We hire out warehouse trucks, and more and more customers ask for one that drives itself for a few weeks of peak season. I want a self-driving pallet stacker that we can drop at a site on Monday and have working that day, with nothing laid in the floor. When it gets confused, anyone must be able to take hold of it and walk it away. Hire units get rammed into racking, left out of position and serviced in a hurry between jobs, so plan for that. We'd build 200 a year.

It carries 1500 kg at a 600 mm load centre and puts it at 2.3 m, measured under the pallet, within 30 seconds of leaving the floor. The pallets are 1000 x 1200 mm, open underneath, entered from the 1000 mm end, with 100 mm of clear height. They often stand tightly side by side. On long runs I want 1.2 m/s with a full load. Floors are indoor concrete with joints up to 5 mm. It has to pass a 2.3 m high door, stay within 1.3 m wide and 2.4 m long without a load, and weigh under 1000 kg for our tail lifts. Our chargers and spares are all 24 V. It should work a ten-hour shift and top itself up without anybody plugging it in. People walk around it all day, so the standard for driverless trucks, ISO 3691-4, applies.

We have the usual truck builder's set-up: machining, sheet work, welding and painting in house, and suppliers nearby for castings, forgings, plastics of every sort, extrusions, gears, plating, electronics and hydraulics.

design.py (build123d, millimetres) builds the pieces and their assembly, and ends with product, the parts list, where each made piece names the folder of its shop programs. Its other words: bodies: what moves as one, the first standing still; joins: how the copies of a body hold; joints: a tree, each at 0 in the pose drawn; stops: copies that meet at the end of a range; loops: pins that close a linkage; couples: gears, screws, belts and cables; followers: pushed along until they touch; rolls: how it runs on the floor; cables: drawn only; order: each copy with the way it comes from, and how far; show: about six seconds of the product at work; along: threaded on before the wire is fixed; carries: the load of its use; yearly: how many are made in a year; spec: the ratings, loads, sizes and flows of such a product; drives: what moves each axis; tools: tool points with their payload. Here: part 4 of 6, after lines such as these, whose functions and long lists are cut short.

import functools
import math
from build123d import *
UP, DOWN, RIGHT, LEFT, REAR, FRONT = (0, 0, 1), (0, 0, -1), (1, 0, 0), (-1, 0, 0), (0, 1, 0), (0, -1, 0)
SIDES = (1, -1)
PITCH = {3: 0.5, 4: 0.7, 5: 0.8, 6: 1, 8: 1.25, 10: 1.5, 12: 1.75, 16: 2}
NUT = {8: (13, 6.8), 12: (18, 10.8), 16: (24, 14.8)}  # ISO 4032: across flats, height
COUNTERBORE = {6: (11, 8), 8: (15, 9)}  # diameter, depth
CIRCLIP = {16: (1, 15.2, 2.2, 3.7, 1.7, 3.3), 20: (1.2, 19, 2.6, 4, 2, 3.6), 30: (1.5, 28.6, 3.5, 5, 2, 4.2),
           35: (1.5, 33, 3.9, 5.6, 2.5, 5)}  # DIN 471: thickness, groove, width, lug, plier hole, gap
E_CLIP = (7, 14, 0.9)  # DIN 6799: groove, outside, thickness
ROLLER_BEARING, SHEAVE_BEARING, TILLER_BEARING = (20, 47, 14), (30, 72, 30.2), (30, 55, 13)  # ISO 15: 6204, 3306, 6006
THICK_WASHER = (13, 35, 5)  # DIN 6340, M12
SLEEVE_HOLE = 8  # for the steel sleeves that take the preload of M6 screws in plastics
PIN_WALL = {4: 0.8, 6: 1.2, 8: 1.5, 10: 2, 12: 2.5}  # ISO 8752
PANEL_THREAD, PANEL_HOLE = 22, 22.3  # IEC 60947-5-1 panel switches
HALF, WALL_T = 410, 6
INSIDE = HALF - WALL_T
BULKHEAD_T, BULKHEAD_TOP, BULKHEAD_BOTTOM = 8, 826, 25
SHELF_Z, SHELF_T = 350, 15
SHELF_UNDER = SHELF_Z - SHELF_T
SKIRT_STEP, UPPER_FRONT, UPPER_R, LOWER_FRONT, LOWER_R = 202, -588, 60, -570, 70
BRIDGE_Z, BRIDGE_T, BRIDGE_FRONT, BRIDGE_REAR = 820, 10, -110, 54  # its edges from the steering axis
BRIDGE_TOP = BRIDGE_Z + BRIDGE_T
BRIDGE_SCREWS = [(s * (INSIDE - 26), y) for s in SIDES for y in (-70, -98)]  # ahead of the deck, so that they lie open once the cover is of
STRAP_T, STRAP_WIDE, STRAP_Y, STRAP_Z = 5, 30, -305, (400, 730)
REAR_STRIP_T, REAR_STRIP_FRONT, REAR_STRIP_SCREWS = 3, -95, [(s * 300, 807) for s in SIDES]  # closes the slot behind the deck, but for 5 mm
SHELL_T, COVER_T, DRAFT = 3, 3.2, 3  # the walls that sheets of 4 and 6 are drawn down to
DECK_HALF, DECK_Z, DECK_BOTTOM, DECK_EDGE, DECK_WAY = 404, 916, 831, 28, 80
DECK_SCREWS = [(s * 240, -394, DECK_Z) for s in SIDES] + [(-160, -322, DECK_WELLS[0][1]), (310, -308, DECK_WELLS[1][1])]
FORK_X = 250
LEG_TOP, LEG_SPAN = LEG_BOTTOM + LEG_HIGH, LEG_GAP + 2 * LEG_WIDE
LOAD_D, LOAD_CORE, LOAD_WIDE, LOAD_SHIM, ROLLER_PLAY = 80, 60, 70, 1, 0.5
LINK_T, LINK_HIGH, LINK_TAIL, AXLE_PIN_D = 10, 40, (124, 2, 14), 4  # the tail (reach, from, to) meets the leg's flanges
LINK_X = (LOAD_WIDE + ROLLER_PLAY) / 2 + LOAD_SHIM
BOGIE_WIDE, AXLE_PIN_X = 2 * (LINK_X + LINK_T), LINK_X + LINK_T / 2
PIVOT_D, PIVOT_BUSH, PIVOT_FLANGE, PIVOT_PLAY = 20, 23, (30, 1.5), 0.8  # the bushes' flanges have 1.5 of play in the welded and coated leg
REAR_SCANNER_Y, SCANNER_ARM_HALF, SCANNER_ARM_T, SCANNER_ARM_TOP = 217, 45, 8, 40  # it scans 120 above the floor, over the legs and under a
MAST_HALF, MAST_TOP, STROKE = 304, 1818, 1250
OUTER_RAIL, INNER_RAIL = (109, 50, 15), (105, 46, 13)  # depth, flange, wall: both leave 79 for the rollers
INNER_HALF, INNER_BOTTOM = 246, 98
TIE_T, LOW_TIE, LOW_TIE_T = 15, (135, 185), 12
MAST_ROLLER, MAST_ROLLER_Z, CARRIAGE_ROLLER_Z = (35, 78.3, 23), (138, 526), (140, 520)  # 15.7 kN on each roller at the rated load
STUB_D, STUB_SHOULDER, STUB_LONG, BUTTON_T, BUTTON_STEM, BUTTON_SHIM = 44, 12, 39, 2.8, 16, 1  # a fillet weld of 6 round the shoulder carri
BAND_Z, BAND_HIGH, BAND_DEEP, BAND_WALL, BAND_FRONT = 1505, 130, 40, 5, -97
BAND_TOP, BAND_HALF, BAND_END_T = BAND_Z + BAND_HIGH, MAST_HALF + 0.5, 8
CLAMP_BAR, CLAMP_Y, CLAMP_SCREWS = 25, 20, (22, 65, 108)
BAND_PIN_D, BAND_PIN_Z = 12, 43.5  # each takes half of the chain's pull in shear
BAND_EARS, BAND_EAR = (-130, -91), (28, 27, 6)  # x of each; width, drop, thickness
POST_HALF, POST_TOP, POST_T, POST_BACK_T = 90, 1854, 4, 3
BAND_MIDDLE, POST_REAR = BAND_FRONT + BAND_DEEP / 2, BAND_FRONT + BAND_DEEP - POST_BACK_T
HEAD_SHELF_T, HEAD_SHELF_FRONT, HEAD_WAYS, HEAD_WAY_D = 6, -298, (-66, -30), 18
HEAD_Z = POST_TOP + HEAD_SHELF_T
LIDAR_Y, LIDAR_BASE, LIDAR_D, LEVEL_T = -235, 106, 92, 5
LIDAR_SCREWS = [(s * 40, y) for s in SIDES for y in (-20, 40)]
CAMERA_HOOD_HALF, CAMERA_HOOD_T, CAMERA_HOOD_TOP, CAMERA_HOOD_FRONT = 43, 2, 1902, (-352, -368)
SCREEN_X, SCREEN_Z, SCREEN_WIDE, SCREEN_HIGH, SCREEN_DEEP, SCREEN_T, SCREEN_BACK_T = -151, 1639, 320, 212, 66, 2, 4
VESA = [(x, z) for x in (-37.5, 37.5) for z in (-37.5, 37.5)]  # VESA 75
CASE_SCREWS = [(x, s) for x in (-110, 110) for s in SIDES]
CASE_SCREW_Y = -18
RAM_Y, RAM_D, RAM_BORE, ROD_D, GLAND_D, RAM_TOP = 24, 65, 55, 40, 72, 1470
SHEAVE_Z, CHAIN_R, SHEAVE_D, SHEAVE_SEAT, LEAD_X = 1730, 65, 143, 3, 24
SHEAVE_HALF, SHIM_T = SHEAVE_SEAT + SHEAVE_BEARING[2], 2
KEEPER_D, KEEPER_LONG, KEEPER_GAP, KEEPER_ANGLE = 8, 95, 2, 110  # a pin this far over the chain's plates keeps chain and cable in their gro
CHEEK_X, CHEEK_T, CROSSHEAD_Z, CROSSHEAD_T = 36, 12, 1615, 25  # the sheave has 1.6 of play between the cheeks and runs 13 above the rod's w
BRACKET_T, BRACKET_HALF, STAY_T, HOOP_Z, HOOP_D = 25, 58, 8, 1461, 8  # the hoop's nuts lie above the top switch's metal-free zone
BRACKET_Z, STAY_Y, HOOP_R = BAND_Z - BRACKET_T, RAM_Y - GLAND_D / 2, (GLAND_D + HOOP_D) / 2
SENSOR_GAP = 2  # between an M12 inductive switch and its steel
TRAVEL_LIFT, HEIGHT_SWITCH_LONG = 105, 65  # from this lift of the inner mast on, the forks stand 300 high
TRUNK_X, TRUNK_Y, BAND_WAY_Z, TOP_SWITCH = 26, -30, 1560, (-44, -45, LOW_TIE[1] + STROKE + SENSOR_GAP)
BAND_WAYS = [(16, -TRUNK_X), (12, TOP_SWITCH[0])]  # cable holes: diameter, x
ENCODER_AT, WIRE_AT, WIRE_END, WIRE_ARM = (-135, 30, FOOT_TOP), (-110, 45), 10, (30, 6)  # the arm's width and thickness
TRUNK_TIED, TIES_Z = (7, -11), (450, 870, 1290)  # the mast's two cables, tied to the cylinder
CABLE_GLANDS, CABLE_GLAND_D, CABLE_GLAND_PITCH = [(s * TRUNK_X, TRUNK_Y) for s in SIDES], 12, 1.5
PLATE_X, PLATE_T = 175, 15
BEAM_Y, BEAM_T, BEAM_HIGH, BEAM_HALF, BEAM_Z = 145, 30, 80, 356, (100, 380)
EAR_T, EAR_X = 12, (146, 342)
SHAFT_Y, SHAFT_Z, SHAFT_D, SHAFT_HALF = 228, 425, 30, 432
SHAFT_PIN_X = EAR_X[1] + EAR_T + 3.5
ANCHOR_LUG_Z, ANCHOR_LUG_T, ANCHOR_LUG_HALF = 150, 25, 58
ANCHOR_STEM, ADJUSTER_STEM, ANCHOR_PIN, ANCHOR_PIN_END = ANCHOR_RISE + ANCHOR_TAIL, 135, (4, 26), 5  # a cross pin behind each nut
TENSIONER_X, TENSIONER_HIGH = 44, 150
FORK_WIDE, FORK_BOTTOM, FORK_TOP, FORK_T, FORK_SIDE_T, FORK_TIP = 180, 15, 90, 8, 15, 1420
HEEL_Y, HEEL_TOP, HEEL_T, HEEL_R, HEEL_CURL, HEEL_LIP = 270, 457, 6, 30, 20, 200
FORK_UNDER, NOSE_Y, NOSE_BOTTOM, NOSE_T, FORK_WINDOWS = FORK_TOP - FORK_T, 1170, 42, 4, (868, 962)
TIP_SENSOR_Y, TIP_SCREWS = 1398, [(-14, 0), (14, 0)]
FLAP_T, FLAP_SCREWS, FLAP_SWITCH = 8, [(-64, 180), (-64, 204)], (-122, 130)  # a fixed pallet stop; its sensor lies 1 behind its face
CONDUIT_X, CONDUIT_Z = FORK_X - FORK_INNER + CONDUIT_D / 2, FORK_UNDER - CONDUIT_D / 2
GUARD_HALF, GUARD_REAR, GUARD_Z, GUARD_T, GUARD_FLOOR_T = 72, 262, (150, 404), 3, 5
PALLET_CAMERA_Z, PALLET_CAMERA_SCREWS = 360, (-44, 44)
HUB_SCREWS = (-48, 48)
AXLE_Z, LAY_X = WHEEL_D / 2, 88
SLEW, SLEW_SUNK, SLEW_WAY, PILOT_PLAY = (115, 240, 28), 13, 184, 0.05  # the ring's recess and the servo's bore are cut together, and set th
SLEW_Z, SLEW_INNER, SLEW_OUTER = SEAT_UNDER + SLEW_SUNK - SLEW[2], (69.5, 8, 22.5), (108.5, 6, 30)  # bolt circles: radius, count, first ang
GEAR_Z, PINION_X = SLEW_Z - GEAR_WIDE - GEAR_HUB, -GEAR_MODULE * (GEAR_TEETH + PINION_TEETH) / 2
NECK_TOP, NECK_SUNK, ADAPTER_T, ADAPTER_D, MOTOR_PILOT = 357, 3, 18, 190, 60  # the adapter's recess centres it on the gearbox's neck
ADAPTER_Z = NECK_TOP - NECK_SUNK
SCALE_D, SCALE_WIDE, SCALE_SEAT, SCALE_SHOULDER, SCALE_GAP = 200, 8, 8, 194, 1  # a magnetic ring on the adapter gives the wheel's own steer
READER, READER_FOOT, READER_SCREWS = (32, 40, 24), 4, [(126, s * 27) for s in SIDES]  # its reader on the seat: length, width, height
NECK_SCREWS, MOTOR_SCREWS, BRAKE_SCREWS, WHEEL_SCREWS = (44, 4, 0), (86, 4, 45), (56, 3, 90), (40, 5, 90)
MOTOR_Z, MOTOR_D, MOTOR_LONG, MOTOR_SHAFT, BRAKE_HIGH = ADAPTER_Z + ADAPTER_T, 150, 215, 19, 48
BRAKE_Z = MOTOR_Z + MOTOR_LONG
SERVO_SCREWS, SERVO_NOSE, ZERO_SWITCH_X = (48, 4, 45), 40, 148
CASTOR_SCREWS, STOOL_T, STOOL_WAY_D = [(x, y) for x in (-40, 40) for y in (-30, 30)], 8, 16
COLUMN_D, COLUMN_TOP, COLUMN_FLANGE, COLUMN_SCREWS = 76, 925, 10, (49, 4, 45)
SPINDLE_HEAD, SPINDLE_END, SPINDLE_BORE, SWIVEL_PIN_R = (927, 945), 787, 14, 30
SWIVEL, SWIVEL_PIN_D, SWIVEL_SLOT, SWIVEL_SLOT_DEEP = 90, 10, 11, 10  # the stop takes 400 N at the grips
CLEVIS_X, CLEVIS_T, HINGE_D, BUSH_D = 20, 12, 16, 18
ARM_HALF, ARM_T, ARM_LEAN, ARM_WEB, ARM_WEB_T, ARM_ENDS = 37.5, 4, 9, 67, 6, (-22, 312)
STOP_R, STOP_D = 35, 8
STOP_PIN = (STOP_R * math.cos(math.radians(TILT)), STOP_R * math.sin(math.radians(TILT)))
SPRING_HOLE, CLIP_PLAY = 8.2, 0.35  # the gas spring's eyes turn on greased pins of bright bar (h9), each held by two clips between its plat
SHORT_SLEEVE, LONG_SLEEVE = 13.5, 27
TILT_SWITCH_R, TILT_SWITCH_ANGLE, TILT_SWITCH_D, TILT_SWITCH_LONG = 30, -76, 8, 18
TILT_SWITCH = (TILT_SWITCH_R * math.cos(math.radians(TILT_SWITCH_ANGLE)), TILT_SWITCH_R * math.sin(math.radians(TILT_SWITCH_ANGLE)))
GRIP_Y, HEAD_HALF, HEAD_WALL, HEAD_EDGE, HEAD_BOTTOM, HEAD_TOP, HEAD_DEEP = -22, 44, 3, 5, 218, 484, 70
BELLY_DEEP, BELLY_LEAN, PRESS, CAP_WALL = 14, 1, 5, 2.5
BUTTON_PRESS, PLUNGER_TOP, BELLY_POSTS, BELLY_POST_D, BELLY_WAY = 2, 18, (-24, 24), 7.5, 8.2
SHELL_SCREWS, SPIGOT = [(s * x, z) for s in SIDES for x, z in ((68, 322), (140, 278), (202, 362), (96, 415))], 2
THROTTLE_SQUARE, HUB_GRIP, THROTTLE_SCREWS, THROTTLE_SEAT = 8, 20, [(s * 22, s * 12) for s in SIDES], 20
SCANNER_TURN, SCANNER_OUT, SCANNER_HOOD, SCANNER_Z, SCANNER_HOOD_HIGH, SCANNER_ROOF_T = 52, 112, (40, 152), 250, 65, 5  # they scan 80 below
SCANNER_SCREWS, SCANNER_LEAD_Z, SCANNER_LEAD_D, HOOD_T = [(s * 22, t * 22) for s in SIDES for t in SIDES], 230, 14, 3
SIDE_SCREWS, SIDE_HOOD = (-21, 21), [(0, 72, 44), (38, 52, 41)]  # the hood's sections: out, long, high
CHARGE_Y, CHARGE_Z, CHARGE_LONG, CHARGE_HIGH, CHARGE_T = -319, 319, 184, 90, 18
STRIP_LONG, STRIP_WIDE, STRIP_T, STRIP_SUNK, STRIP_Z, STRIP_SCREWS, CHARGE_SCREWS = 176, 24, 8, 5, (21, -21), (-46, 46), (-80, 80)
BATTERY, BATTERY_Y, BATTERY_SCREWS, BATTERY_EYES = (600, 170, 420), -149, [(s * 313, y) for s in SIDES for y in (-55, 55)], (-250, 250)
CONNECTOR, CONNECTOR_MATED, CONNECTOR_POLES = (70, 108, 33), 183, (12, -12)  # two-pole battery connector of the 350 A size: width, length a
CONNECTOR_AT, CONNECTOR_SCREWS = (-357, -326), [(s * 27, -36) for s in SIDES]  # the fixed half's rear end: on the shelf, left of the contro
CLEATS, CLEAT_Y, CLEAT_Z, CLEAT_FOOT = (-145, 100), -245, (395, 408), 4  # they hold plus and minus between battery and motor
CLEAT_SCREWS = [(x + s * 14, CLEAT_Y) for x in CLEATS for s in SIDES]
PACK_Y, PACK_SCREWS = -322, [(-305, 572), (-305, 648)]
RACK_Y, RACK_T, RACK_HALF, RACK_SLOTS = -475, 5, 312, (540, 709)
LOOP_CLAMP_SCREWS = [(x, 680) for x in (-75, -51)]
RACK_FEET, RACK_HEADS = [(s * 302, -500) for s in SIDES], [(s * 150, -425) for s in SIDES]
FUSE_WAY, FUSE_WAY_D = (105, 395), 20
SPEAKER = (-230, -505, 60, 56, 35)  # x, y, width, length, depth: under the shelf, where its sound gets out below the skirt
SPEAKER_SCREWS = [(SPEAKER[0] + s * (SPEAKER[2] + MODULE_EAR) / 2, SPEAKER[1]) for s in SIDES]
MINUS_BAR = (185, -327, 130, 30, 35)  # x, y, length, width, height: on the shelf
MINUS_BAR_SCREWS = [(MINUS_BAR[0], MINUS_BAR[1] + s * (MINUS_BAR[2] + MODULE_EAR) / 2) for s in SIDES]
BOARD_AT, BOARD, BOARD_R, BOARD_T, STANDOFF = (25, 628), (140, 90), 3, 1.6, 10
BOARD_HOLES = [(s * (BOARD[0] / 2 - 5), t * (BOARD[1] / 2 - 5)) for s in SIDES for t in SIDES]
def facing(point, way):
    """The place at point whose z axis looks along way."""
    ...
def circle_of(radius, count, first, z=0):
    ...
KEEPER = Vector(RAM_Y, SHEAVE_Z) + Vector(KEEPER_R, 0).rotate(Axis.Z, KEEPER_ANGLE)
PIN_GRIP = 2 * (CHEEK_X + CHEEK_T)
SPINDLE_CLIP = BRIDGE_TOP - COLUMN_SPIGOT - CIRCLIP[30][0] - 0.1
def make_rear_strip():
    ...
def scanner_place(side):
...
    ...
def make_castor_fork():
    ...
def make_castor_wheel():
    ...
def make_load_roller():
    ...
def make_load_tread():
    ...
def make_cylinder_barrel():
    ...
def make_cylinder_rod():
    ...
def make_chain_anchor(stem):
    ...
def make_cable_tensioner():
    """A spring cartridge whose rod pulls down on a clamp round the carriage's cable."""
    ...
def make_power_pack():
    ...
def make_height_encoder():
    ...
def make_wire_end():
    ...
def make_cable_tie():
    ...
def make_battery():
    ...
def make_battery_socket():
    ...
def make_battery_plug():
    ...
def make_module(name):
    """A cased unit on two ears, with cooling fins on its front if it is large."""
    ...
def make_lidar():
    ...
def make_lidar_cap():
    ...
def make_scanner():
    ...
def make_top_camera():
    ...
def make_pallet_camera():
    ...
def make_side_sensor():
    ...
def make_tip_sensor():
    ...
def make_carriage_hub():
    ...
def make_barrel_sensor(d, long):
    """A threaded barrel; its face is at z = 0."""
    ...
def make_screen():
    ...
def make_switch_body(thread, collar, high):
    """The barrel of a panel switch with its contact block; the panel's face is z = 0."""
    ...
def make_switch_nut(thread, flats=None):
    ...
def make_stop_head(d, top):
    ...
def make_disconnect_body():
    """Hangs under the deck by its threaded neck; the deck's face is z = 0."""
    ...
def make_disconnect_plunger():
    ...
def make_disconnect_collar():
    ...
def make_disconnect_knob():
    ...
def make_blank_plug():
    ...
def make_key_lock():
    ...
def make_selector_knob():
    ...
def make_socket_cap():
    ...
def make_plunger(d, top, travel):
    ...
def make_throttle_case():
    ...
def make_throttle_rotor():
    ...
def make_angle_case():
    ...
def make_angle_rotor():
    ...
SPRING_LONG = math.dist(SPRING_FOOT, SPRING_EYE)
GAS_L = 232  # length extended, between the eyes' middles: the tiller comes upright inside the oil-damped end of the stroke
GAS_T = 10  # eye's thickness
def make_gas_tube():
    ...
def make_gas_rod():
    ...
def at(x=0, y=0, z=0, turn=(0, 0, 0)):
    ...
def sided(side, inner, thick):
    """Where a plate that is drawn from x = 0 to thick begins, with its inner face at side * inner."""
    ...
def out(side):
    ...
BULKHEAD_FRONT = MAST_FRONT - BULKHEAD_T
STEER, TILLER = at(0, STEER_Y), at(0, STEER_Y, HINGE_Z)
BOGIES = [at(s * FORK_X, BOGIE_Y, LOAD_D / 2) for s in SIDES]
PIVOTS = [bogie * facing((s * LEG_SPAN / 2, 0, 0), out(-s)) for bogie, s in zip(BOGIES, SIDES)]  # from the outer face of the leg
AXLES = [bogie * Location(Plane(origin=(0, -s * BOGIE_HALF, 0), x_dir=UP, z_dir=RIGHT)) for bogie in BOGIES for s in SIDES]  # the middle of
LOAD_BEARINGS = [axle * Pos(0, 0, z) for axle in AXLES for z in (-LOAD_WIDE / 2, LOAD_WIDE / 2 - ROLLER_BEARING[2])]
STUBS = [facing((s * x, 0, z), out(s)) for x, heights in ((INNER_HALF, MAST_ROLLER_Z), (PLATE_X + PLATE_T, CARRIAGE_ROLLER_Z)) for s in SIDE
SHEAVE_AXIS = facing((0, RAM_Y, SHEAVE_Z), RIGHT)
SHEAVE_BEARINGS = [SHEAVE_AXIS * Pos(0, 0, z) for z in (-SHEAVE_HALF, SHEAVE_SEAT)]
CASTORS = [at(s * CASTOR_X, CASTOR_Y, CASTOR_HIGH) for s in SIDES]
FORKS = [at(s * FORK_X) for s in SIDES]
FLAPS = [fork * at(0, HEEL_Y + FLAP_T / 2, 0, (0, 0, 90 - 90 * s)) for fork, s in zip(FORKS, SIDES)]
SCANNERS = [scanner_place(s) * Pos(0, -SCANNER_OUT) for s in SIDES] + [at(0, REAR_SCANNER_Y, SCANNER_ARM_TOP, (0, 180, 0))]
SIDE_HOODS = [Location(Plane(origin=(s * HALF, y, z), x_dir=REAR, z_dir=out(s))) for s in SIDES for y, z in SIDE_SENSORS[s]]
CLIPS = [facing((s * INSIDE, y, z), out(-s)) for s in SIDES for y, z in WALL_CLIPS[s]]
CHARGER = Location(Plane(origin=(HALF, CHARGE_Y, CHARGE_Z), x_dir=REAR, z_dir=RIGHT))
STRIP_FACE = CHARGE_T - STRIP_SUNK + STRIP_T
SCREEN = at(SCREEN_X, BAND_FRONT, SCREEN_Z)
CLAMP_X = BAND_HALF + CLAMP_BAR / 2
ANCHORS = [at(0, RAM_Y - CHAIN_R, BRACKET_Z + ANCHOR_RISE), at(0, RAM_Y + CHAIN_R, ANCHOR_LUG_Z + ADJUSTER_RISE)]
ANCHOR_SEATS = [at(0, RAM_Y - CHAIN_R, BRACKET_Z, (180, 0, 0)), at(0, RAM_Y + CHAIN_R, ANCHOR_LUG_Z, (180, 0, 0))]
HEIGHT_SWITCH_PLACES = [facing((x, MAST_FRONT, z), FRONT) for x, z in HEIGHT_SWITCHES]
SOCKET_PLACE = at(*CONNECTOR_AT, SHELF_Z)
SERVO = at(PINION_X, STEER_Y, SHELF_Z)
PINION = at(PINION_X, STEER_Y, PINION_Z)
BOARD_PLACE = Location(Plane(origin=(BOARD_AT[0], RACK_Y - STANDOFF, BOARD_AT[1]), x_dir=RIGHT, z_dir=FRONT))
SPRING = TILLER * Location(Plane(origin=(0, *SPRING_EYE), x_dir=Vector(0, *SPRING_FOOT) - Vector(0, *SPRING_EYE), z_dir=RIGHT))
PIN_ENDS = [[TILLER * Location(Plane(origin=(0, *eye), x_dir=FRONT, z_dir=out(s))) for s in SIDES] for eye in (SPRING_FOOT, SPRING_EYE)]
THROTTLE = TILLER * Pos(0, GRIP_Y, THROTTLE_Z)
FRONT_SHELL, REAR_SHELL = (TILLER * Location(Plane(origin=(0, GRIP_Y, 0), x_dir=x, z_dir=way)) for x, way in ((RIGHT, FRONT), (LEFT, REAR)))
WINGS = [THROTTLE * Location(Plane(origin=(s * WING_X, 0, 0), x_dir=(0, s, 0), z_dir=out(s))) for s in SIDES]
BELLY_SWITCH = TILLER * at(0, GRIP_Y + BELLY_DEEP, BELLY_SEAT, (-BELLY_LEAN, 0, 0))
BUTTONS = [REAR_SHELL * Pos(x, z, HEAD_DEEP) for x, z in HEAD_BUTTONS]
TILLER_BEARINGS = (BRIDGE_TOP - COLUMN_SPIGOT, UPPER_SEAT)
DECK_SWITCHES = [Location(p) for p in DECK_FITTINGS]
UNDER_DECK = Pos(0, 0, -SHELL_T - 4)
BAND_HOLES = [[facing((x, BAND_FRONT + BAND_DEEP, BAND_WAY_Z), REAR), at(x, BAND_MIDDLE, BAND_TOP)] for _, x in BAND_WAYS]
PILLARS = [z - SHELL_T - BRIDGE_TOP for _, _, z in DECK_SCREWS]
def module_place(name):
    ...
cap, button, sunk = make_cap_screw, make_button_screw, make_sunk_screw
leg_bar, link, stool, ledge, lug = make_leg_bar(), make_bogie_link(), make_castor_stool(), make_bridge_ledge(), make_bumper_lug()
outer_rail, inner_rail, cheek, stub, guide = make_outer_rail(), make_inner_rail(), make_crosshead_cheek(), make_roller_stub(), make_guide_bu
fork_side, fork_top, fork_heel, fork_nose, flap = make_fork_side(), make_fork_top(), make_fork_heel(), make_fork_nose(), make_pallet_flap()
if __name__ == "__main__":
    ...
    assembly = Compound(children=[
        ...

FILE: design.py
        *[bogie * Pos(sided(s, LINK_X, LINK_T), 0) * link for bogie in BOGIES for s in SIDES],  # Bogie link
        *[bogie * facing((s * BOGIE_WIDE / 2, 0, 0), out(s)) * make_flanged_bush(PIVOT_D, PIVOT_BUSH, LINK_T, *PIVOT_FLANGE) for bogie in BOGIES for s in SIDES],  # Bogie bush
        *[pivot * make_bogie_pin() for pivot in PIVOTS],  # Bogie pin
        *[pivot * Pos(0, 0, LEG_SPAN + PIVOT_PLAY + 0.05) * make_circlip(PIVOT_D) for pivot in PIVOTS],  # Bogie circlip
        *[axle * Pos(0, 0, -BOGIE_WIDE / 2) * make_load_axle() for axle in AXLES],  # Load axle
        *[axle * facing((-LINK_HIGH / 2, 0, s * AXLE_PIN_X), RIGHT) * make_pin(AXLE_PIN_D, LINK_HIGH) for axle in AXLES for s in SIDES],  # Axle pin
        *[axle * make_load_roller() for axle in AXLES],  # Load roller
        *[axle * make_load_tread() for axle in AXLES],  # Load tread
        *[axle * Pos(0, 0, ROLLER_BEARING[2] - LOAD_WIDE / 2) * make_load_spacer() for axle in AXLES],  # Load spacer
        *[place * inner_ring(ROLLER_BEARING) for place in LOAD_BEARINGS],  # Load bearing inner
        *[place * outer_ring(ROLLER_BEARING) for place in LOAD_BEARINGS],  # Load bearing outer
        *[axle * Pos(0, 0, sided(s, LOAD_WIDE / 2, LOAD_SHIM)) * make_ring(20.1, 28, LOAD_SHIM) for axle in AXLES for s in SIDES],  # Load shim
        *[place * make_castor_plate() for place in CASTORS],  # Castor plate
        *[place * make_castor_fork() for place in CASTORS],  # Castor fork
        *[place * Pos(CASTOR_AXLE) * make_castor_wheel() for place in CASTORS],  # Castor wheel
        *[place * facing((x, y, -6), DOWN) * cap(8, 16) for place in CASTORS for x, y in CASTOR_SCREWS],  # Castor screw

        STEER * make_gearbox_case(),  # Gearbox case-1
        STEER * make_gearbox_output(),  # Gearbox output-1
        STEER * Pos(LAY_X, 0) * make_gearbox_lay_shaft(),  # Gearbox lay shaft-1
        STEER * make_gearbox_input(),  # Gearbox input-1
        STEER * make_wheel_rim(),  # Wheel rim-1
        STEER * make_wheel_tyre(),  # Wheel tyre-1
        *[STEER * facing((x - WHEEL_WEB, y, z), LEFT) * cap(12, 30) for x, y, z in WHEEL_BOLTS],  # Wheel screw
        STEER * Pos(0, 0, GEAR_Z) * make_ring_gear(),  # Ring gear-1
        STEER * Pos(0, 0, SLEW_Z) * make_slewing_inner(),  # Slewing inner ring-1
        STEER * Pos(0, 0, SLEW_Z) * make_slewing_outer(),  # Slewing outer ring-1
        *[STEER * Pos(p) * cap(8, 55) for p in circle_of(*SLEW_INNER, SLEW_Z + SLEW[2] - 9)],  # Ring gear screw
        *[STEER * Pos(p) * cap(8, 35) for p in circle_of(*SLEW_OUTER, SHELF_Z)],  # Slewing screw
        STEER * Pos(0, 0, ADAPTER_Z) * make_motor_adapter(),  # Motor adapter-1
        *[STEER * Pos(p) * cap(8, 20) for p in circle_of(*NECK_SCREWS, MOTOR_Z - COUNTERBORE[8][1])],  # Adapter screw
        STEER * Pos(0, 0, ADAPTER_Z + SCALE_SEAT) * make_ring(ADAPTER_D + 0.1, SCALE_D, SCALE_WIDE),  # Steering scale-1
        STEER * Pos(0, 0, SHELF_Z) * make_steering_reader(),  # Steering reader-1
        *[STEER * Pos(x, y, SHELF_Z + READER_FOOT) * cap(4, 10) for x, y in READER_SCREWS],  # Reader screw
        STEER * Pos(0, 0, MOTOR_Z) * make_motor_stator(),  # Traction stator-1
        STEER * Pos(0, 0, MOTOR_Z) * make_motor_rotor(),  # Traction rotor-1
        *[STEER * Pos(p) * cap(8, 25) for p in circle_of(*MOTOR_SCREWS, MOTOR_Z + MOTOR_FLANGE)],  # Motor screw
        STEER * Pos(0, 0, BRAKE_Z) * make_brake_body(),  # Brake body-1
        STEER * Pos(0, 0, BRAKE_Z) * make_brake_disc(),  # Brake disc-1
        *[STEER * Pos(p) * cap(6, 60) for p in circle_of(*BRAKE_SCREWS, BRAKE_Z + BRAKE_HIGH)],  # Brake screw
        STEER * Pos(0, 0, BRAKE_Z + BRAKE_HIGH) * make_motor_encoder(),  # Motor encoder-1
        *[STEER * Pos(s * 35, 0, BRAKE_Z + BRAKE_HIGH + 3) * cap(4, 10) for s in SIDES],  # Encoder screw
        SERVO * make_servo_case(),  # Steering case-1
        SERVO * make_servo_output(),  # Steering output-1
        SERVO * make_servo_rotor(),  # Steering rotor-1
        *[SERVO * Pos(p) * cap(6, 20) for p in circle_of(*SERVO_SCREWS, SERVO_FLANGE)],  # Servo screw
        PINION * make_steering_pinion(),  # Steering pinion-1
        PINION * make_key(),  # Pinion key-1
        PINION * Pos(0, 0, -3) * make_ring(6.6, 28, 3),  # Pinion washer-1
        PINION * facing((0, 0, -3), DOWN) * cap(6, 16),  # Pinion screw-1
        STEER * Pos(ZERO_SWITCH_X, 0, GEAR_Z + SENSOR_GAP) * make_barrel_sensor(12, 80),  # Zero switch-1
        STEER * Pos(ZERO_SWITCH_X, 0, SHELF_Z) * make_switch_nut(12, 17),  # Zero switch nut-1

        *[at(s * INNER_HALF, 0, INNER_BOTTOM, (0, 0, 90 * s)) * inner_rail for s in SIDES],  # Inner rail
        at(z=MAST_TOP) * make_top_tie(),  # Top tie-1
        at(0, (LOW_TIE_T - INNER_RAIL[0]) / 2, LOW_TIE[0]) * make_bottom_tie(),  # Bottom tie-1
        *[at(sided(s, CHEEK_X, CHEEK_T)) * cheek for s in SIDES],  # Crosshead cheek
        at(0, RAM_Y, CROSSHEAD_Z) * make_crosshead_plate(),  # Crosshead plate-1
        *[place * stub for place in STUBS],  # Roller stub
        *[place * Pos(0, 0, STUB_SHOULDER) * inner_ring(MAST_ROLLER) for place in STUBS],  # Mast roller inner
        *[place * Pos(0, 0, STUB_SHOULDER) * outer_ring(MAST_ROLLER) for place in STUBS],  # Mast roller outer
        *[place * Pos(0, 0, STUB_SHOULDER + MAST_ROLLER[2] + 0.05) * make_circlip(35) for place in STUBS],  # Roller circlip
        *[place * Pos(0, 0, STUB_LONG) * make_ring(BUTTON_STEM + 0.2, 22, BUTTON_SHIM) for place in STUBS],  # Guide shim
        *[place * Pos(0, 0, STUB_LONG + BUTTON_SHIM) * guide for place in STUBS],  # Guide button
        at(0, RAM_Y) * make_cylinder_barrel(),  # Cylinder barrel-1
        at(0, RAM_Y) * make_cylinder_rod(),  # Cylinder rod-1
        at(0, RAM_Y, CROSSHEAD_Z + CROSSHEAD_T) * make_ring(*THICK_WASHER),  # Rod washer-1
        at(0, RAM_Y, CROSSHEAD_Z + CROSSHEAD_T + THICK_WASHER[2]) * cap(12, 30),  # Rod screw-1
        SHEAVE_AXIS * make_sheave(),  # Sheave-1
        SHEAVE_AXIS * Pos(0, 0, -SHEAVE_SEAT) * make_sheave_spacer(),  # Sheave spacer-1
        *[place * inner_ring(SHEAVE_BEARING) for place in SHEAVE_BEARINGS],  # Sheave bearing inner
        *[place * outer_ring(SHEAVE_BEARING) for place in SHEAVE_BEARINGS],  # Sheave bearing outer
        *[SHEAVE_AXIS * Pos(0, 0, z) * make_ring(30.1, 42, SHIM_T) for z in (-SHEAVE_HALF - SHIM_T, SHEAVE_HALF)],  # Sheave shim
        SHEAVE_AXIS * Pos(0, 0, -PIN_GRIP / 2) * make_sheave_pin(),  # Sheave pin-1
        SHEAVE_AXIS * Pos(0, 0, PIN_GRIP / 2) * make_ring(*THICK_WASHER),  # Sheave washer-1
        SHEAVE_AXIS * Pos(0, 0, PIN_GRIP / 2 + THICK_WASHER[2]) * make_lock_nut(12),  # Sheave nut-1
        facing((-KEEPER_LONG / 2, KEEPER.X, KEEPER.Y), RIGHT) * make_pin(KEEPER_D, KEEPER_LONG),  # Keeper pin-1
        ANCHORS[0] * make_chain_anchor(ANCHOR_STEM),  # Chain anchor-1
        ANCHORS[1] * make_chain_anchor(ADJUSTER_STEM),  # Chain adjuster-1
        *[place * facing((-ANCHOR_PIN[1] / 2, 0, ANCHOR_PIN_END - stem), RIGHT) * make_pin(*ANCHOR_PIN) for place, stem in zip(ANCHORS, (ANCHOR_STEM, ADJUSTER_STEM))],  # Anchor pin

        *[place * make_nut(16) for place in ANCHOR_SEATS],  # Anchor nut
        *[place * Pos(0, 0, -BRACKET_T - 8) * make_nut(16, 8) for place in ANCHOR_SEATS],  # Anchor lock nut
        Location(ENCODER_AT) * make_height_encoder(),  # Height encoder-1
        *[Location(ENCODER_AT) * Pos(x, -38, 4) * cap(5, 12) for x in (-18, 18)],  # Height encoder screw
        at(*WIRE_AT, BEAM_Z[1]) * make_wire_end(),  # Wire end-1
        *[place * make_barrel_sensor(12, HEIGHT_SWITCH_LONG) for place in HEIGHT_SWITCH_PLACES],  # Height switch
        *[place * Pos(0, 0, BULKHEAD_T) * make_switch_nut(12, 17) for place in HEIGHT_SWITCH_PLACES],  # Height switch nut
        *[at(0, RAM_Y, z) * make_cable_tie() for z in TIES_Z],  # Cable tie

        at(z=BAND_Z) * make_band(),  # Band-1
        *[at(sided(s, BAND_HALF, BAND_END_T), 0, BAND_Z) * make_band_end() for s in SIDES],  # Band end
        *[at(s * CLAMP_X, CLAMP_Y - CLAMP_BAR / 2, BAND_Z, (0, 0, 90 - 90 * s)) * make_band_lug() for s in SIDES],  # Band lug
        *[at(x, BAND_MIDDLE, BAND_Z) * make_band_ear() for x in BAND_EARS],  # Band ear
        *[facing((s * CLAMP_X, CLAMP_Y + CLAMP_BAR, BAND_Z + z), REAR) * cap(10, 45) for s in SIDES for z in CLAMP_SCREWS],  # Band screw
        *[facing((s * CLAMP_X, CLAMP_Y - CLAMP_BAR, BAND_Z + BAND_PIN_Z), REAR) * make_pin(BAND_PIN_D, 2 * CLAMP_BAR) for s in SIDES],  # Band pin
        *[place * make_grommet(BAND_WAYS[0][0], BAND_WALL) for place in BAND_HOLES[0]],  # Large band grommet
        *[place * make_grommet(BAND_WAYS[1][0], BAND_WALL) for place in BAND_HOLES[1]],  # Small band grommet
        at(z=BRACKET_Z) * make_anchor_bracket(),  # Anchor bracket-1
        *[at(x, y, BAND_Z) * make_cable_gland() for x, y in CABLE_GLANDS],  # Cable gland
        at(0, STAY_Y) * make_cylinder_stay(),  # Cylinder stay-1
        at(0, RAM_Y, HOOP_Z) * make_hoop(),  # Hoop-1
        *[facing((s * HOOP_R, STAY_Y - STAY_T, HOOP_Z), FRONT) * make_cap_nut() for s in SIDES],  # Hoop nut
        Location(TOP_SWITCH) * make_barrel_sensor(12, 80),  # Top switch-1
        facing((*TOP_SWITCH[:2], BRACKET_Z), DOWN) * make_switch_nut(12, 17),  # Top switch nut-1
        at(z=BAND_TOP) * make_post(),  # Post-1
        at(0, POST_REAR + POST_BACK_T, BAND_TOP) * make_post_back(),  # Post back-1
        at(z=POST_TOP) * make_head_shelf(),  # Head shelf-1
        *[at(x, BAND_MIDDLE, HEAD_Z) * make_grommet(HEAD_WAY_D, HEAD_SHELF_T) for x in HEAD_WAYS],  # Shelf grommet
        at(z=POST_TOP) * make_head_gusset(),  # Head gusset-1
        at(0, LIDAR_Y, HEAD_Z) * make_levelling_plate(),  # Levelling plate-1
        at(0, LIDAR_Y, HEAD_Z + LEVEL_T) * make_lidar(),  # Lidar-1
        at(0, LIDAR_Y, 1952) * make_lidar_cap(),  # Lidar cap-1
        *[facing((x, LIDAR_Y + y, POST_TOP), DOWN) * cap(5, 20) for x, y in LIDAR_SCREWS],  # Lidar screw
        at() * make_camera_hood(),  # Camera hood-1
        top_camera_place() * make_top_camera(),  # Top camera-1
        *[top_camera_place() * facing((s * CAMERA_HOOD_HALF, 0, 0), out(s)) * button(4, 10) for s in SIDES],  # Top camera screw
        SCREEN * make_screen_back(),  # Screen back-1
        SCREEN * Pos(0, -SCREEN_BACK_T) * make_screen(),  # Screen-1
        *[SCREEN * facing((x, 0, z), REAR) * cap(4, 10) for x, z in VESA],  # Screen screw
        SCREEN * make_screen_case(),  # Screen case-1
        *[SCREEN * facing((x, CASE_SCREW_Y, s * SCREEN_HIGH / 2), (0, 0, s)) * button(4, 8) for x, s in CASE_SCREWS],  # Case screw

        *[at(sided(s, PLATE_X, PLATE_T)) * make_carriage_plate() for s in SIDES],  # Carriage plate
        at(0, BEAM_Y + BEAM_T / 2, BEAM_Z[0]) * make_lower_beam(),  # Lower beam-1
        at(0, BEAM_Y + BEAM_T / 2, BEAM_Z[1]) * make_upper_beam(),  # Upper beam-1
        *[at(sided(s, x, EAR_T)) * make_carriage_ear() for s in SIDES for x in EAR_X],  # Carriage ear
        at(z=ANCHOR_LUG_Z) * make_anchor_lug(),  # Anchor lug-1
        at(TENSIONER_X, RAM_Y + CHAIN_R, ANCHOR_LUG_Z + ANCHOR_LUG_T) * make_cable_tensioner(),  # Cable tensioner-1
        at(z=BEAM_Z[1]) * make_wire_arm(),  # Wire arm-1
        at() * make_camera_guard(),  # Camera guard-1
        at(z=GUARD_Z[0]) * make_guard_floor(),  # Guard floor-1
        at(0, SHAFT_Y, SHAFT_Z) * make_fork_shaft(),  # Fork shaft-1
        *[at(s * SHAFT_PIN_X, SHAFT_Y, SHAFT_Z - 22.5) * make_pin(6, 45) for s in SIDES],  # Shaft pin
        *[fork * Pos(s * (FORK_WIDE - FORK_SIDE_T) / 2, 0) * fork_side for fork in FORKS for s in SIDES],  # Fork side
        *[fork * Pos(0, 0, FORK_UNDER) * fork_top for fork in FORKS],  # Fork top
        *[fork * Pos(0, HEEL_Y) * fork_heel for fork in FORKS],  # Fork heel
        *[fork * Pos(0, 0, NOSE_BOTTOM) * fork_nose for fork in FORKS],  # Fork nose
        *[at(s * CONDUIT_X, 0, CONDUIT_Z) * make_fork_conduit() for s in SIDES],  # Fork conduit
        *[fork * Pos(0, TIP_SENSOR_Y, FORK_UNDER) * make_tip_sensor() for fork in FORKS],  # Tip sensor
        *[fork * Pos(x, TIP_SENSOR_Y + y, FORK_TOP) * sunk(4, 16) for fork in FORKS for x, y in TIP_SCREWS],  # Tip screw
        *[place * flap for place in FLAPS],  # Pallet flap
        *[facing((s * (FORK_X + x), HEEL_Y + FLAP_T, z), REAR) * button(5, 16) for s in SIDES for x, z in FLAP_SCREWS],  # Flap screw
        *[facing((s * (FORK_X + FLAP_SWITCH[0]), HEEL_Y + FLAP_T - 1, FLAP_SWITCH[1]), FRONT) * make_barrel_sensor(12, 35) for s in SIDES],  # Pallet switch
        *[facing((s * (FORK_X + FLAP_SWITCH[0]), HEEL_Y, FLAP_SWITCH[1]), FRONT) * make_switch_nut(12, 17) for s in SIDES],  # Pallet switch nut
        at(0, GUARD_REAR - GUARD_T, PALLET_CAMERA_Z) * make_pallet_camera(),  # Pallet camera-1
        *[facing((x, GUARD_REAR, PALLET_CAMERA_Z), REAR) * button(4, 10) for x in PALLET_CAMERA_SCREWS],  # Pallet camera screw
        at(0, BEAM_Y + BEAM_T / 2, BEAM_Z[0] + BEAM_HIGH) * make_carriage_hub(),  # Carriage hub-1
        *[at(x, BEAM_Y + BEAM_T / 2, BEAM_Z[0] + BEAM_HIGH + 5) * cap(5, 12) for x in HUB_SCREWS],  # Hub screw
        *[scanner_place(s) * facing((0, -UPPER_R - WALL_T, SCANNER_LEAD_Z - SCANNER_Z), FRONT) * make_grommet(SCANNER_LEAD_D, WALL_T) for s in SIDES],  # Skirt grommet
        *[place * make_scanner() for place in SCANNERS],  # Scanner
        *[place * Pos(x, y, SCANNER_ROOF_T) * button(4, 12) for place in SCANNERS[:2] for x, y in SCANNER_SCREWS],  # Scanner screw
        *[SCANNERS[2] * Pos(x, y, SCANNER_ARM_T) * button(4, 16) for x, y in SCANNER_SCREWS],  # Rear scanner screw

        *[place * make_side_hood() for place in SIDE_HOODS],  # Side hood
        *[place * make_side_sensor() for place in SIDE_HOODS],  # Side sensor
        *[place * facing((y, 0, -WALL_T), DOWN) * make_tapping_screw(4.2, 16) for place in SIDE_HOODS for y in SIDE_SCREWS],  # Side hood screw
        *[place * make_wall_clip() for place in CLIPS],  # Wall clip
        *[place * facing((0, 0, -WALL_T), DOWN) * button(4, 12) for place in CLIPS],  # Clip screw
        CHARGER * make_charging_block(),  # Charging block-1
        *[CHARGER * Pos(0, z, CHARGE_T - STRIP_SUNK) * make_charging_strip() for z in STRIP_Z],  # Charging strip
        *[CHARGER * Pos(x, z, STRIP_FACE) * sunk(8, 40) for z in STRIP_Z for x in STRIP_SCREWS],  # Strip screw
        *[CHARGER * facing((x, z, 0), DOWN) * make_ring(8.4, 16, 1.6) for z in STRIP_Z for x in STRIP_SCREWS],  # Strip washer
        *[CHARGER * facing((x, z, -1.6 - k * NUT[8][1]), DOWN) * make_nut(8) for k in (0, 1) for z in STRIP_Z for x in STRIP_SCREWS],  # Strip nut
        *[CHARGER * Pos(x, 0) * make_ring(6.2, SLEEVE_HOLE - 0.1, CHARGE_T - COUNTERBORE[6][1]) for x in CHARGE_SCREWS],  # Charging block sleeve
        *[CHARGER * Pos(x, 0, CHARGE_T - COUNTERBORE[6][1]) * cap(6, 16) for x in CHARGE_SCREWS],  # Charging block screw
        at(0, PACK_Y) * make_power_pack(),  # Power pack-1
        *[facing((HALF, y, z), RIGHT) * button(8, 20) for y, z in PACK_SCREWS],  # Pack screw
        at(0, BATTERY_Y, SHELF_Z) * make_battery(),  # Battery-1
        *[at(x, BATTERY_Y + y, SHELF_Z + 5) * cap(8, 20) for x, y in BATTERY_SCREWS],  # Battery screw
        SOCKET_PLACE * make_battery_socket(),  # Battery socket-1
        *[SOCKET_PLACE * Pos(x, y, CONNECTOR[2]) * cap(6, 45) for x, y in CONNECTOR_SCREWS],  # Battery socket screw
        SOCKET_PLACE * make_battery_plug(),  # Battery plug-1
        *[at(x, CLEAT_Y, SHELF_Z) * make_cleat() for x in CLEATS],  # Cleat
        *[at(x, y, SHELF_Z + CLEAT_FOOT) * cap(4, 10) for x, y in CLEAT_SCREWS],  # Cleat screw
        at(*MINUS_BAR[:2], SHELF_Z) * Rot(0, 0, 90) * Rot(-90, 0, 0) * make_module("Minus bar"),  # Minus bar-1
        *[at(x, y, SHELF_Z + 3) * cap(4, 10) for x, y in MINUS_BAR_SCREWS],  # Minus bar screw
        at() * make_rear_strip(),  # Rear strip-1
        *[facing((x, BULKHEAD_FRONT - REAR_STRIP_T, z), FRONT) * button(5, 10) for x, z in REAR_STRIP_SCREWS],  # Rear strip screw
        at() * make_controller_plate(),  # Controller plate-1
        facing((FUSE_WAY[0], RACK_Y, FUSE_WAY[1]), FRONT) * make_grommet(FUSE_WAY_D, RACK_T),  # Plate grommet-1
        *[Location(Plane(origin=(0, RACK_Y, z), x_dir=RIGHT, z_dir=FRONT)) * make_slot_trim() for z in RACK_SLOTS],  # Slot trim
        at(0, RACK_Y + RACK_T) * make_loop_clamp(),  # Loop clamp-1
        *[facing((x, RACK_Y + RACK_T + 3, z), REAR) * cap(4, 8) for x, z in LOOP_CLAMP_SCREWS],  # Loop clamp screw
        *[at(x, y, SHELF_Z + RACK_T) * cap(6, 16) for x, y in RACK_FEET],  # Plate foot screw
        *[at(x, y, BRIDGE_TOP) * cap(5, 16) for x, y in RACK_HEADS],  # Plate head screw
        module_place("Steering drive") * make_module("Steering drive"),  # Steering drive-1
        module_place("Traction drive") * make_module("Traction drive"),  # Traction drive-1
        module_place("Main contactor") * make_module("Main contactor"),  # Main contactor-1
        module_place("Pump contactor") * make_module("Pump contactor"),  # Pump contactor-1
        module_place("Charge contactor") * make_module("Charge contactor"),  # Charge contactor-1
        module_place("Main fuse") * make_module("Main fuse"),  # Main fuse-1
        module_place("Steering fuse") * make_module("Steering fuse"),  # Steering fuse-1
        module_place("Computer") * make_module("Computer"),  # Computer-1
        module_place("Safety controller") * make_module("Safety controller"),  # Safety controller-1
        module_place("Converter") * make_module("Converter"),  # Converter-1
        module_place("Network switch") * make_module("Network switch"),  # Network switch-1
        module_place("Wireless client") * make_module("Wireless client"),  # Wireless client-1
        module_place("Fuse block") * make_module("Fuse block"),  # Fuse block-1
        *[facing((x, RACK_Y - 3, z), FRONT) * cap(4, 8) for x, z in module_screws()],  # Module screw
        at(*SPEAKER[:2], SHELF_UNDER, (90, 0, 0)) * make_module("Speaker"),  # Speaker-1
        *[facing((x, y, SHELF_UNDER - 3), DOWN) * cap(4, 10) for x, y in SPEAKER_SCREWS],  # Speaker screw
        BOARD_PLACE * make_control_board(),  # Control board-1
        *[BOARD_PLACE * Pos(x, y, -STANDOFF) * make_standoff(3, STANDOFF, 6) for x, y in BOARD_HOLES],  # Board standoff
        *[BOARD_PLACE * Pos(x, y, BOARD_T) * cap(3, 6) for x, y in BOARD_HOLES],  # Board screw

        STEER * Pos(0, 0, BRIDGE_Z) * make_bridge(),  # Bridge-1
        *[STEER * Pos(x, y, BRIDGE_TOP) * cap(8, 25) for x, y in BRIDGE_SCREWS],  # Bridge screw
        at() * make_deck(),  # Deck-1
        *[at(x, y, BRIDGE_TOP) * make_standoff(6, long, 10) for (x, y, _), long in zip(DECK_SCREWS[:2], PILLARS)],  # Long pillar
        at(*DECK_SCREWS[2][:2], BRIDGE_TOP) * make_standoff(6, PILLARS[2], 10),  # Short pillar-1
        at(*DECK_SCREWS[3][:2], BRIDGE_TOP) * make_standoff(6, PILLARS[3], 10),  # Middle pillar-1
        *[at(x, y, z - SHELL_T) * make_ring(6.2, SLEEVE_HOLE - 0.1, SHELL_T) for x, y, z in DECK_SCREWS],  # Deck sleeve
        *[Location(p) * button(6, 12) for p in DECK_SCREWS],  # Deck screw
        DECK_SWITCHES[0] * make_switch_body(PANEL_THREAD, 30, 8),  # Left stop body-1
        DECK_SWITCHES[0] * make_stop_head(40, 41),  # Left stop head-1
        DECK_SWITCHES[0] * UNDER_DECK * make_switch_nut(PANEL_THREAD),  # Left stop nut-1
        DECK_SWITCHES[1] * make_disconnect_body(),  # Right stop body-1
        DECK_SWITCHES[1] * make_disconnect_plunger(),  # Right stop plunger-1
        DECK_SWITCHES[1] * make_disconnect_collar(),  # Right stop nut-1
        DECK_SWITCHES[1] * make_disconnect_knob(),  # Right stop head-1
        DECK_SWITCHES[2] * make_switch_body(PANEL_THREAD, 30, 24),  # Key switch body-1
        DECK_SWITCHES[2] * make_key_lock(),  # Key switch lock-1
        DECK_SWITCHES[2] * UNDER_DECK * make_switch_nut(PANEL_THREAD),  # Key switch nut-1
        DECK_SWITCHES[3] * make_switch_body(PANEL_THREAD, 30, 20),  # Selector body-1
        DECK_SWITCHES[3] * make_selector_knob(),  # Selector knob-1
        DECK_SWITCHES[3] * UNDER_DECK * make_switch_nut(PANEL_THREAD),  # Selector nut-1
        DECK_SWITCHES[4] * make_switch_body(PANEL_THREAD, 30, 3),  # Socket body-1
        DECK_SWITCHES[4] * make_socket_cap(),  # Socket cap-1
        DECK_SWITCHES[4] * UNDER_DECK * make_switch_nut(PANEL_THREAD),  # Socket nut-1
        DECK_SWITCHES[5] * make_blank_plug(),  # Blank plug-1
        DECK_SWITCHES[5] * UNDER_DECK * make_switch_nut(PANEL_THREAD),  # Blank plug nut-1
        at() * make_cover(),  # Cover-1
        *[at(s * INSIDE, 0, z, (0, 90 - 90 * s, 0)) * make_cover_strap() for s in SIDES for z in STRAP_Z],  # Cover strap
        *[facing((s * HALF, STRAP_Y, z), out(s)) * button(5, 12) for s in SIDES for z in STRAP_Z],  # Cover screw

        STEER * Pos(0, 0, BRIDGE_TOP) * make_tiller_column(),  # Tiller column-1
        *[STEER * Pos(p) * cap(8, 20) for p in circle_of(*COLUMN_SCREWS, BRIDGE_TOP + COLUMN_FLANGE)],  # Column screw
        STEER * Pos(0, 0, DECK_Z) * make_column_collar(),  # Column collar-1
        *[STEER * Pos(0, 0, z) * inner_ring(TILLER_BEARING) for z in TILLER_BEARINGS],  # Tiller bearing inner
        *[STEER * Pos(0, 0, z) * outer_ring(TILLER_BEARING) for z in TILLER_BEARINGS],  # Tiller bearing outer
        STEER * Pos(0, 0, TILLER_BEARINGS[0] + TILLER_BEARING[2]) * make_tiller_spacer(),  # Tiller spacer-1
        STEER * make_tiller_spindle(),  # Tiller spindle-1
        STEER * Pos(0, 0, SPINDLE_CLIP + 0.1) * make_circlip(30),  # Spindle circlip-1
        STEER * Pos(0, SWIVEL_PIN_R, COLUMN_TOP - 8) * make_pin(SWIVEL_PIN_D, 26),  # Swivel pin-1
        STEER * Pos(0, 0, BRIDGE_Z) * make_angle_case(),  # Angle sensor case-1
        STEER * Pos(0, 0, BRIDGE_Z) * make_angle_rotor(),  # Angle sensor rotor-1
        STEER * facing((0, -19.99, BRIDGE_Z - 27), FRONT) * make_set_screw(),  # Angle set screw-1
        *[STEER * facing((s * 50, 0, BRIDGE_Z - 9), DOWN) * cap(4, 16) for s in SIDES],  # Angle sensor screw
        *[TILLER * Pos(sided(s, CLEVIS_X, CLEVIS_T), 0) * make_clevis_cheek() for s in SIDES],  # Clevis cheek
        *[TILLER * facing((s * (CLEVIS_X + CLEVIS_T), 0, 0), out(s)) * make_flanged_bush(HINGE_D, BUSH_D, 11, 24, 1) for s in SIDES],  # Hinge bush
        *[TILLER * facing((s * (ARM_HALF - 18), *STOP_PIN), out(s)) * make_pin(STOP_D, 18) for s in SIDES],  # Stop pin
        TILLER * facing((CLEVIS_X + CLEVIS_T, *TILT_SWITCH), LEFT) * make_barrel_sensor(TILT_SWITCH_D, TILT_SWITCH_LONG),  # Tilt switch-1
        TILLER * facing((CLEVIS_X, *TILT_SWITCH), LEFT) * make_switch_nut(TILT_SWITCH_D, 13),  # Tilt switch nut-1
        *[TILLER * at(sided(s, ARM_HALF - ARM_T, ARM_T), turn=(ARM_LEAN, 0, 0)) * make_arm_side() for s in SIDES],  # Arm side
        TILLER * Rot(ARM_LEAN, 0, 0) * make_arm_web(),  # Arm web-1
        TILLER * facing((-ARM_HALF, 0, 0), RIGHT) * make_hinge_pin(),  # Hinge pin-1
        TILLER * facing((ARM_HALF + 0.15, 0, 0), RIGHT) * make_circlip(HINGE_D),  # Hinge circlip-1
        SPRING * make_gas_tube(),  # Gas spring tube-1
        SPRING * Pos(SPRING_LONG - GAS_L, 0) * make_gas_rod(),  # Gas spring rod-1
        PIN_ENDS[0][0] * make_spring_pin(),  # Spring pin-1
        *[end * Pos(0, 0, GAS_T / 2 + 0.1) * make_ring(SPRING_HOLE, 12, SHORT_SLEEVE) for end in PIN_ENDS[0]],  # Short sleeve
        PIN_ENDS[1][0] * make_spring_axle(),  # Spring axle-1
        *[end * Pos(0, 0, GAS_T / 2 + 0.1) * make_ring(SPRING_HOLE, 12, LONG_SLEEVE) for end in PIN_ENDS[1]],  # Long sleeve
        *[end * Pos(0, 0, face - CLIP_PLAY - E_CLIP[2]) * make_e_clip() for ends, face in zip(PIN_ENDS, (CLEVIS_X, ARM_HALF - ARM_T)) for end in ends],  # Spring clip
        REAR_SHELL * make_rear_shell(),  # Rear shell-1
        *[REAR_SHELL * Pos(p) * button(6, 10) for p in head_seats()],  # Head screw
        FRONT_SHELL * make_front_shell(),  # Front shell-1
        *[REAR_SHELL * Pos(x, z, SPIGOT + HEAD_WALL) * make_tapping_screw(3.5, 13) for x, z in SHELL_SCREWS],  # Shell screw
        THROTTLE * make_throttle_case(),  # Throttle case-1
        THROTTLE * make_throttle_rotor(),  # Throttle rotor-1
        *[THROTTLE * facing((x, 3 - THROTTLE_SEAT, z), REAR) * make_tapping_screw(3.5, 13) for x, z in THROTTLE_SCREWS],  # Throttle screw
        THROTTLE * make_throttle_shaft(),  # Throttle shaft-1
        WINGS[0] * make_right_wing(),  # Right wing-1
        WINGS[1] * make_left_wing(),  # Left wing-1
        BELLY_SWITCH * make_switch_body(16, 20, 3),  # Belly switch body-1
        BELLY_SWITCH * make_plunger(10, PLUNGER_TOP, PRESS + 1),  # Belly switch plunger-1
        BELLY_SWITCH * Pos(0, 0, -HEAD_WALL - 4) * make_switch_nut(16),  # Belly switch nut-1
        BELLY_SWITCH * make_belly_button(),  # Belly button-1
        *[BELLY_SWITCH * facing((x, 0, -HEAD_WALL), DOWN) * make_flange_screw() for x in BELLY_POSTS],  # Belly screw
        *[place * make_switch_body(16, 19, 3) for place in BUTTONS],  # Push button body
        *[place * make_plunger(10, 5, BUTTON_PRESS) for place in BUTTONS],  # Push button cap
        *[place * Pos(0, 0, -HEAD_WALL - 4) * make_switch_nut(16) for place in BUTTONS],  # Push button nut
    ])


# ---------------------------------------------------------------- pieces

S355, S235, DC01, C45 = "structural steel S355", "mild steel S235", "steel DC01", "steel C45"
BLACK, BLACK_PLASTIC, RED, ZINC = "black paint", "black plastic", "#e01e1e plastic", "zinc steel"


def made(material, finish, *names):
    return {name: {"folder": name.lower().replace(" ", "_"), "material": material, "finish": finish} for name in names}


def standard(size, *names, **more):
    return {name: {"bought": size, **more} for name in names}


def bought(title, material, finish, grams, *threads):
    return {"bought": title, "material": material, "finish": finish, "grams": grams, **({"threads": sum(threads, [])} if threads else {})}


def thread(d, points, way, long, pitch=None, male=False):
    return [{"male": male, "d": d, "pitch": pitch or PITCH[d], "from": list(Vector(*p)), "to": list(Vector(*p) + Vector(way) * long)} for p in points]


def circlip(shaft, grams):
    thick, floor, *_ = CIRCLIP[shaft]
    return {**bought(f"shaft circlip DIN 471 {shaft} x {thick}, groove {floor} x {thick + 0.1:.1f}", "spring steel", "blackened steel", grams), "flexible": True}


def spring_pin(d, long):
    grams = 0.00785 * math.pi * (d - PIN_WALL[d]) * PIN_WALL[d] * long * 0.94
    return bought(f"slotted spring pin ISO 8752 {d} x {long:g}, heavy duty", "spring steel", "blackened steel", round(grams, 1))

def grommet(hole, wall, grams):
    return bought(f"rubber grommet for a {hole} mm hole, {hole} x {hole - 4}, {wall} mm panel", "EPDM rubber", "black rubber", grams)


def pillar(d, long, stud, grams):
    return bought(f"hexagon standoff M{d} x {long:g}, male-female", "brass C360", "nickel", grams, thread(d, ORIGIN, DOWN, stud, male=True), thread(d, [(0, 0, long)], DOWN, min(2.4 * d, long - 2)))


def panel_switch(name, title, size, moving, finish, grams):
    """The three parts of a panel switch: body, nut and what the hand moves."""
    return {f"{name} body": bought(title, "PA6", "chrome" if finish == "chrome" else BLACK_PLASTIC, grams, thread(size, ORIGIN, DOWN, 14, 1, male=True)),
            f"{name} nut": bought(title, "PA6", BLACK_PLASTIC, 3, thread(size, ORIGIN, UP, 4, 1)),
            f"{name} {moving}": bought(title, "PA6", finish, grams // 4)}


def barrel_sensor(name, kind, reach, d, long, grams):
    """A threaded sensor and the nut that locks its setting."""
    return {name: bought(f"{kind} switch M{d} x 1 x {long}, range {reach} mm, 24 V PNP", "stainless steel 303", "stainless steel", grams, thread(d, ORIGIN, UP, long, 1, male=True)),
            f"{name} nut": bought(f"thin nut M{d} x 1 x 4", "brass C360", "nickel", d // 3, thread(d, ORIGIN, UP, 4, 1))}


ORIGIN = [(0, 0, 0)]
GEARBOX = "vertical drive gearbox 22:1, helical and spiral bevel stage in oil, taper roller bearings, lip seals"
TRACTION_MOTOR, BRAKE = "AC traction motor 24 V 1.5 kW, 5.5 N m at 2590 rpm", "spring-applied brake 24 V 30 W, 16 N m, with hand release"
SERVO_MOTOR = "servo motor 24 V 400 W, 1.27 N m, with absolute encoder and planetary gearbox 35:1"
SLEWING_RING, DRIVE_WHEEL = "sealed crossed roller bearing 115 x 240 x 28, bolted", "polyurethane drive wheel 230 x 75"
CASTOR, CYLINDER = "sprung swivel castor 125 x 40, polyurethane, 300 kg", "single-acting hydraulic cylinder 55 / 40 x 1250, 250 bar, with burst valve"
MAST_BEARING, LIDAR = "sealed mast roller bearing 35 x 78.3 x 23", "navigation lidar 360 degrees, 24 V 6 W, Ethernet"
GAS_SPRING, THROTTLE_SENSOR = "gas spring with eyes 8/18, stroke 60, length 232, 300 N, oil damped to 0.05 m/s over the last 20", "self-centring Hall throttle sensor 5 V, 30 degrees each way"
LOAD_ROLLER = "load roller 80 x 70, polyurethane on a steel core, for two 6204 bearings, 700 kg"
ANGLE_SENSOR = "hollow shaft absolute encoder 30 mm, 24 V, CAN"
BATTERY_PACK = "lithium iron phosphate battery 24 V 180 Ah with protection, thermistors, CAN, 250 A fuse, lifting eyes and flying leads"
BATTERY_CONNECTOR = "shrouded two-pole battery connector 350 A, with detent and handle"
STEERING_SCALE = "absolute magnetic ring encoder 190 x 200 x 8 with reader, 24 V, SSI"
DISCONNECT_SWITCH = "emergency battery disconnect switch 24 V 250 A, latching, with two auxiliary break contacts"
SHEAVE_BALLS, CHAIN_ENDS = "sealed double-row ball bearing 3306-2RS, 30 x 72 x 30.2, C0 29 kN", "with the end links of a leaf chain BL644, 98 kN"
MODULE_DATA = {
    "Steering drive": ("servo drive 24 V, 25 A, 60 A peak, CAN, safe torque off", 700), "Traction drive": ("AC traction controller 24 V, 100 A, 275 A peak, CAN, safe torque off", 1900),
    "Main contactor": ("contactor 24 V 200 A with mirror contact", 480), "Pump contactor": ("contactor 24 V 200 A", 480), "Charge contactor": ("contactor 24 V 100 A", 430),
    "Main fuse": ("covered fuse holder with strip fuses of 200 A, 100 A and 20 A", 260), "Steering fuse": ("covered fuse holder with 40 A strip fuse", 50), "Minus bar": ("covered bus bar 300 A, five studs M8", 220),
    "Computer": ("fanless navigation computer 24 V 35 W", 1400),
    "Safety controller": ("modular safety controller PL e, 24 V 10 W, 32 safe inputs, 12 safe outputs, speed and angle monitor, Ethernet", 590),
    "Converter": ("DC converter 18-36 V to 24 V, 10 A, with enable input and a second, diode-coupled supply input", 450), "Network switch": ("Ethernet switch, 8 ports, 24 V 4 W", 280), "Wireless client": ("wireless client 24 V 5 W", 220),
    "Speaker": ("horn and voice speaker 24 V 5 W", 130), "Fuse block": ("fuse block, 6 blade fuses to 30 A, with minus bar", 160)}

PIECES = {
    **made(S355, BLACK, "Right wall", "Left wall", "Bulkhead", "Drive shelf", "Leg bar", "Leg flange", "Cross bar", "Mast foot", "Outer rail", "Mast lug", "Bridge ledge", "Bumper lug", "Bridge"),
    **made(S355, BLACK, "Bogie link", "Drive seat", "Scanner arm"),
    **made(S355, BLACK, "Inner rail", "Top tie", "Bottom tie", "Crosshead cheek", "Crosshead plate", "Roller stub", "Band", "Band end", "Band lug", "Anchor bracket", "Cylinder stay"),
    **made(S355, BLACK, "Carriage plate", "Lower beam", "Upper beam", "Carriage ear", "Anchor lug", "Fork side", "Fork top", "Fork heel", "Pallet flap", "Tiller spindle", "Clevis cheek"),
    **made(S235, BLACK, "Upper skirt", "Lower skirt", "Front panel", "Rear strip", "Castor stool", "Scanner roof", "Scanner hood", "Bumper plate", "Band ear", "Post", "Post back", "Head shelf", "Head gusset"),
    **made(S235, BLACK, "Levelling plate", "Screen back", "Camera guard", "Guard floor", "Fork nose", "Fork conduit", "Wire arm", "Tiller column", "Arm side", "Arm web"),
    **made(DC01, BLACK, "Screen case", "Camera hood"),
    **made(S235, ZINC, "Hoop", "Load spacer", "Sheave spacer", "Tiller spacer", "Motor adapter", "Throttle shaft", "Cover strap"),
    **made(C45, ZINC, "Load axle", "Bogie pin", "Steering post", "Sheave", "Sheave pin"),
    **made(C45, "blackened steel", "Fork shaft", "Hinge pin", "Spring pin", "Spring axle"),
    **made("alloy steel 42CrMo4", "blackened steel", "Ring gear", "Steering pinion"),
    **made("aluminium 5052-H32", "aluminium", "Controller plate"),
    **made("acetal (POM)", BLACK_PLASTIC, "Guide button", "Column collar"),
    **made("phenolic laminate", BLACK_PLASTIC, "Charging block"),
    **made("brass C360", "brass", "Charging strip"),
    **made("ABS", "#fa6420 plastic", "Cover"),
    **made("ABS", BLACK_PLASTIC, "Deck", "Side hood"),
    **made("PA6-GF30", BLACK_PLASTIC, "Front shell", "Rear shell"),
    **made("ABS", "#f2c200 plastic", "Right wing", "Left wing"),
    **made("ABS", RED, "Belly button"),
    **made("FR4", "green", "Control board"),

    # Every screw that goes into metal is set with medium thread locker; none is listed as a glued join
    **standard("ISO4762 M3x6", "Board screw"),
    **standard("ISO4762 M4x8", "Module screw", "Loop clamp screw"),
    **standard("ISO4762 M4x10", "Encoder screw", "Screen screw", "Speaker screw", "Minus bar screw", "Reader screw", "Cleat screw"),
    **standard("ISO4762 M4x16", "Angle sensor screw"),
    **standard("ISO4762 M5x12", "Height encoder screw", "Hub screw"),
    **standard("ISO4762 M5x16", "Plate head screw"),
    **standard("ISO4762 M5x20", "Lidar screw", finish="blackened steel"),
    **standard("ISO4762 M6x16", "Pinion screw", "Plate foot screw", "Charging block screw"),
    **standard("ISO4762 M6x20", "Servo screw"),
    **standard("ISO4762 M6x45", "Battery socket screw"),
    **standard("ISO4762 M6x60", "Brake screw"),
    **standard("ISO4762 M8x16", "Castor screw"),
    **standard("ISO4762 M8x20", "Battery screw", "Column screw", "Adapter screw"),
    **standard("ISO4762 M8x25", "Motor screw", "Bridge screw"),
    **standard("ISO4762 M8x30", "Bumper screw", finish="blackened steel"),
    **standard("ISO4762 M8x35", "Slewing screw"),
    **standard("ISO4762 M8x55", "Ring gear screw"),
    **standard("ISO4762 M10x45", "Band screw", finish="blackened steel"),
    **standard("ISO4762 M12x30", "Wheel screw", "Rod screw"),
    **standard("ISO7380 M4x8", "Case screw", finish="blackened steel"),
    **standard("ISO7380 M4x10", "Top camera screw", "Pallet camera screw", finish="blackened steel"),
    **standard("ISO7380 M4x12", "Scanner screw", "Clip screw", finish="blackened steel"),
    **standard("ISO7380 M4x16", "Rear scanner screw", finish="blackened steel"),
    **standard("ISO7380 M5x10", "Panel screw", "Rear strip screw", finish="blackened steel"),
    **standard("ISO7380 M5x12", "Cover screw", finish="blackened steel"),
    **standard("ISO7380 M5x16", "Flap screw", finish="blackened steel"),
    **standard("ISO7380 M6x10", "Head screw", finish="blackened steel"),
    **standard("ISO7380 M6x12", "Deck screw", finish="blackened steel"),
    **standard("ISO7380 M8x20", "Pack screw", finish="blackened steel"),
    **standard("ISO10642 M4x16", "Tip screw", finish="blackened steel"),
    **standard("ISO10642 M8x40", "Strip screw"),
    **standard("ISO7089 M8", "Strip washer"),
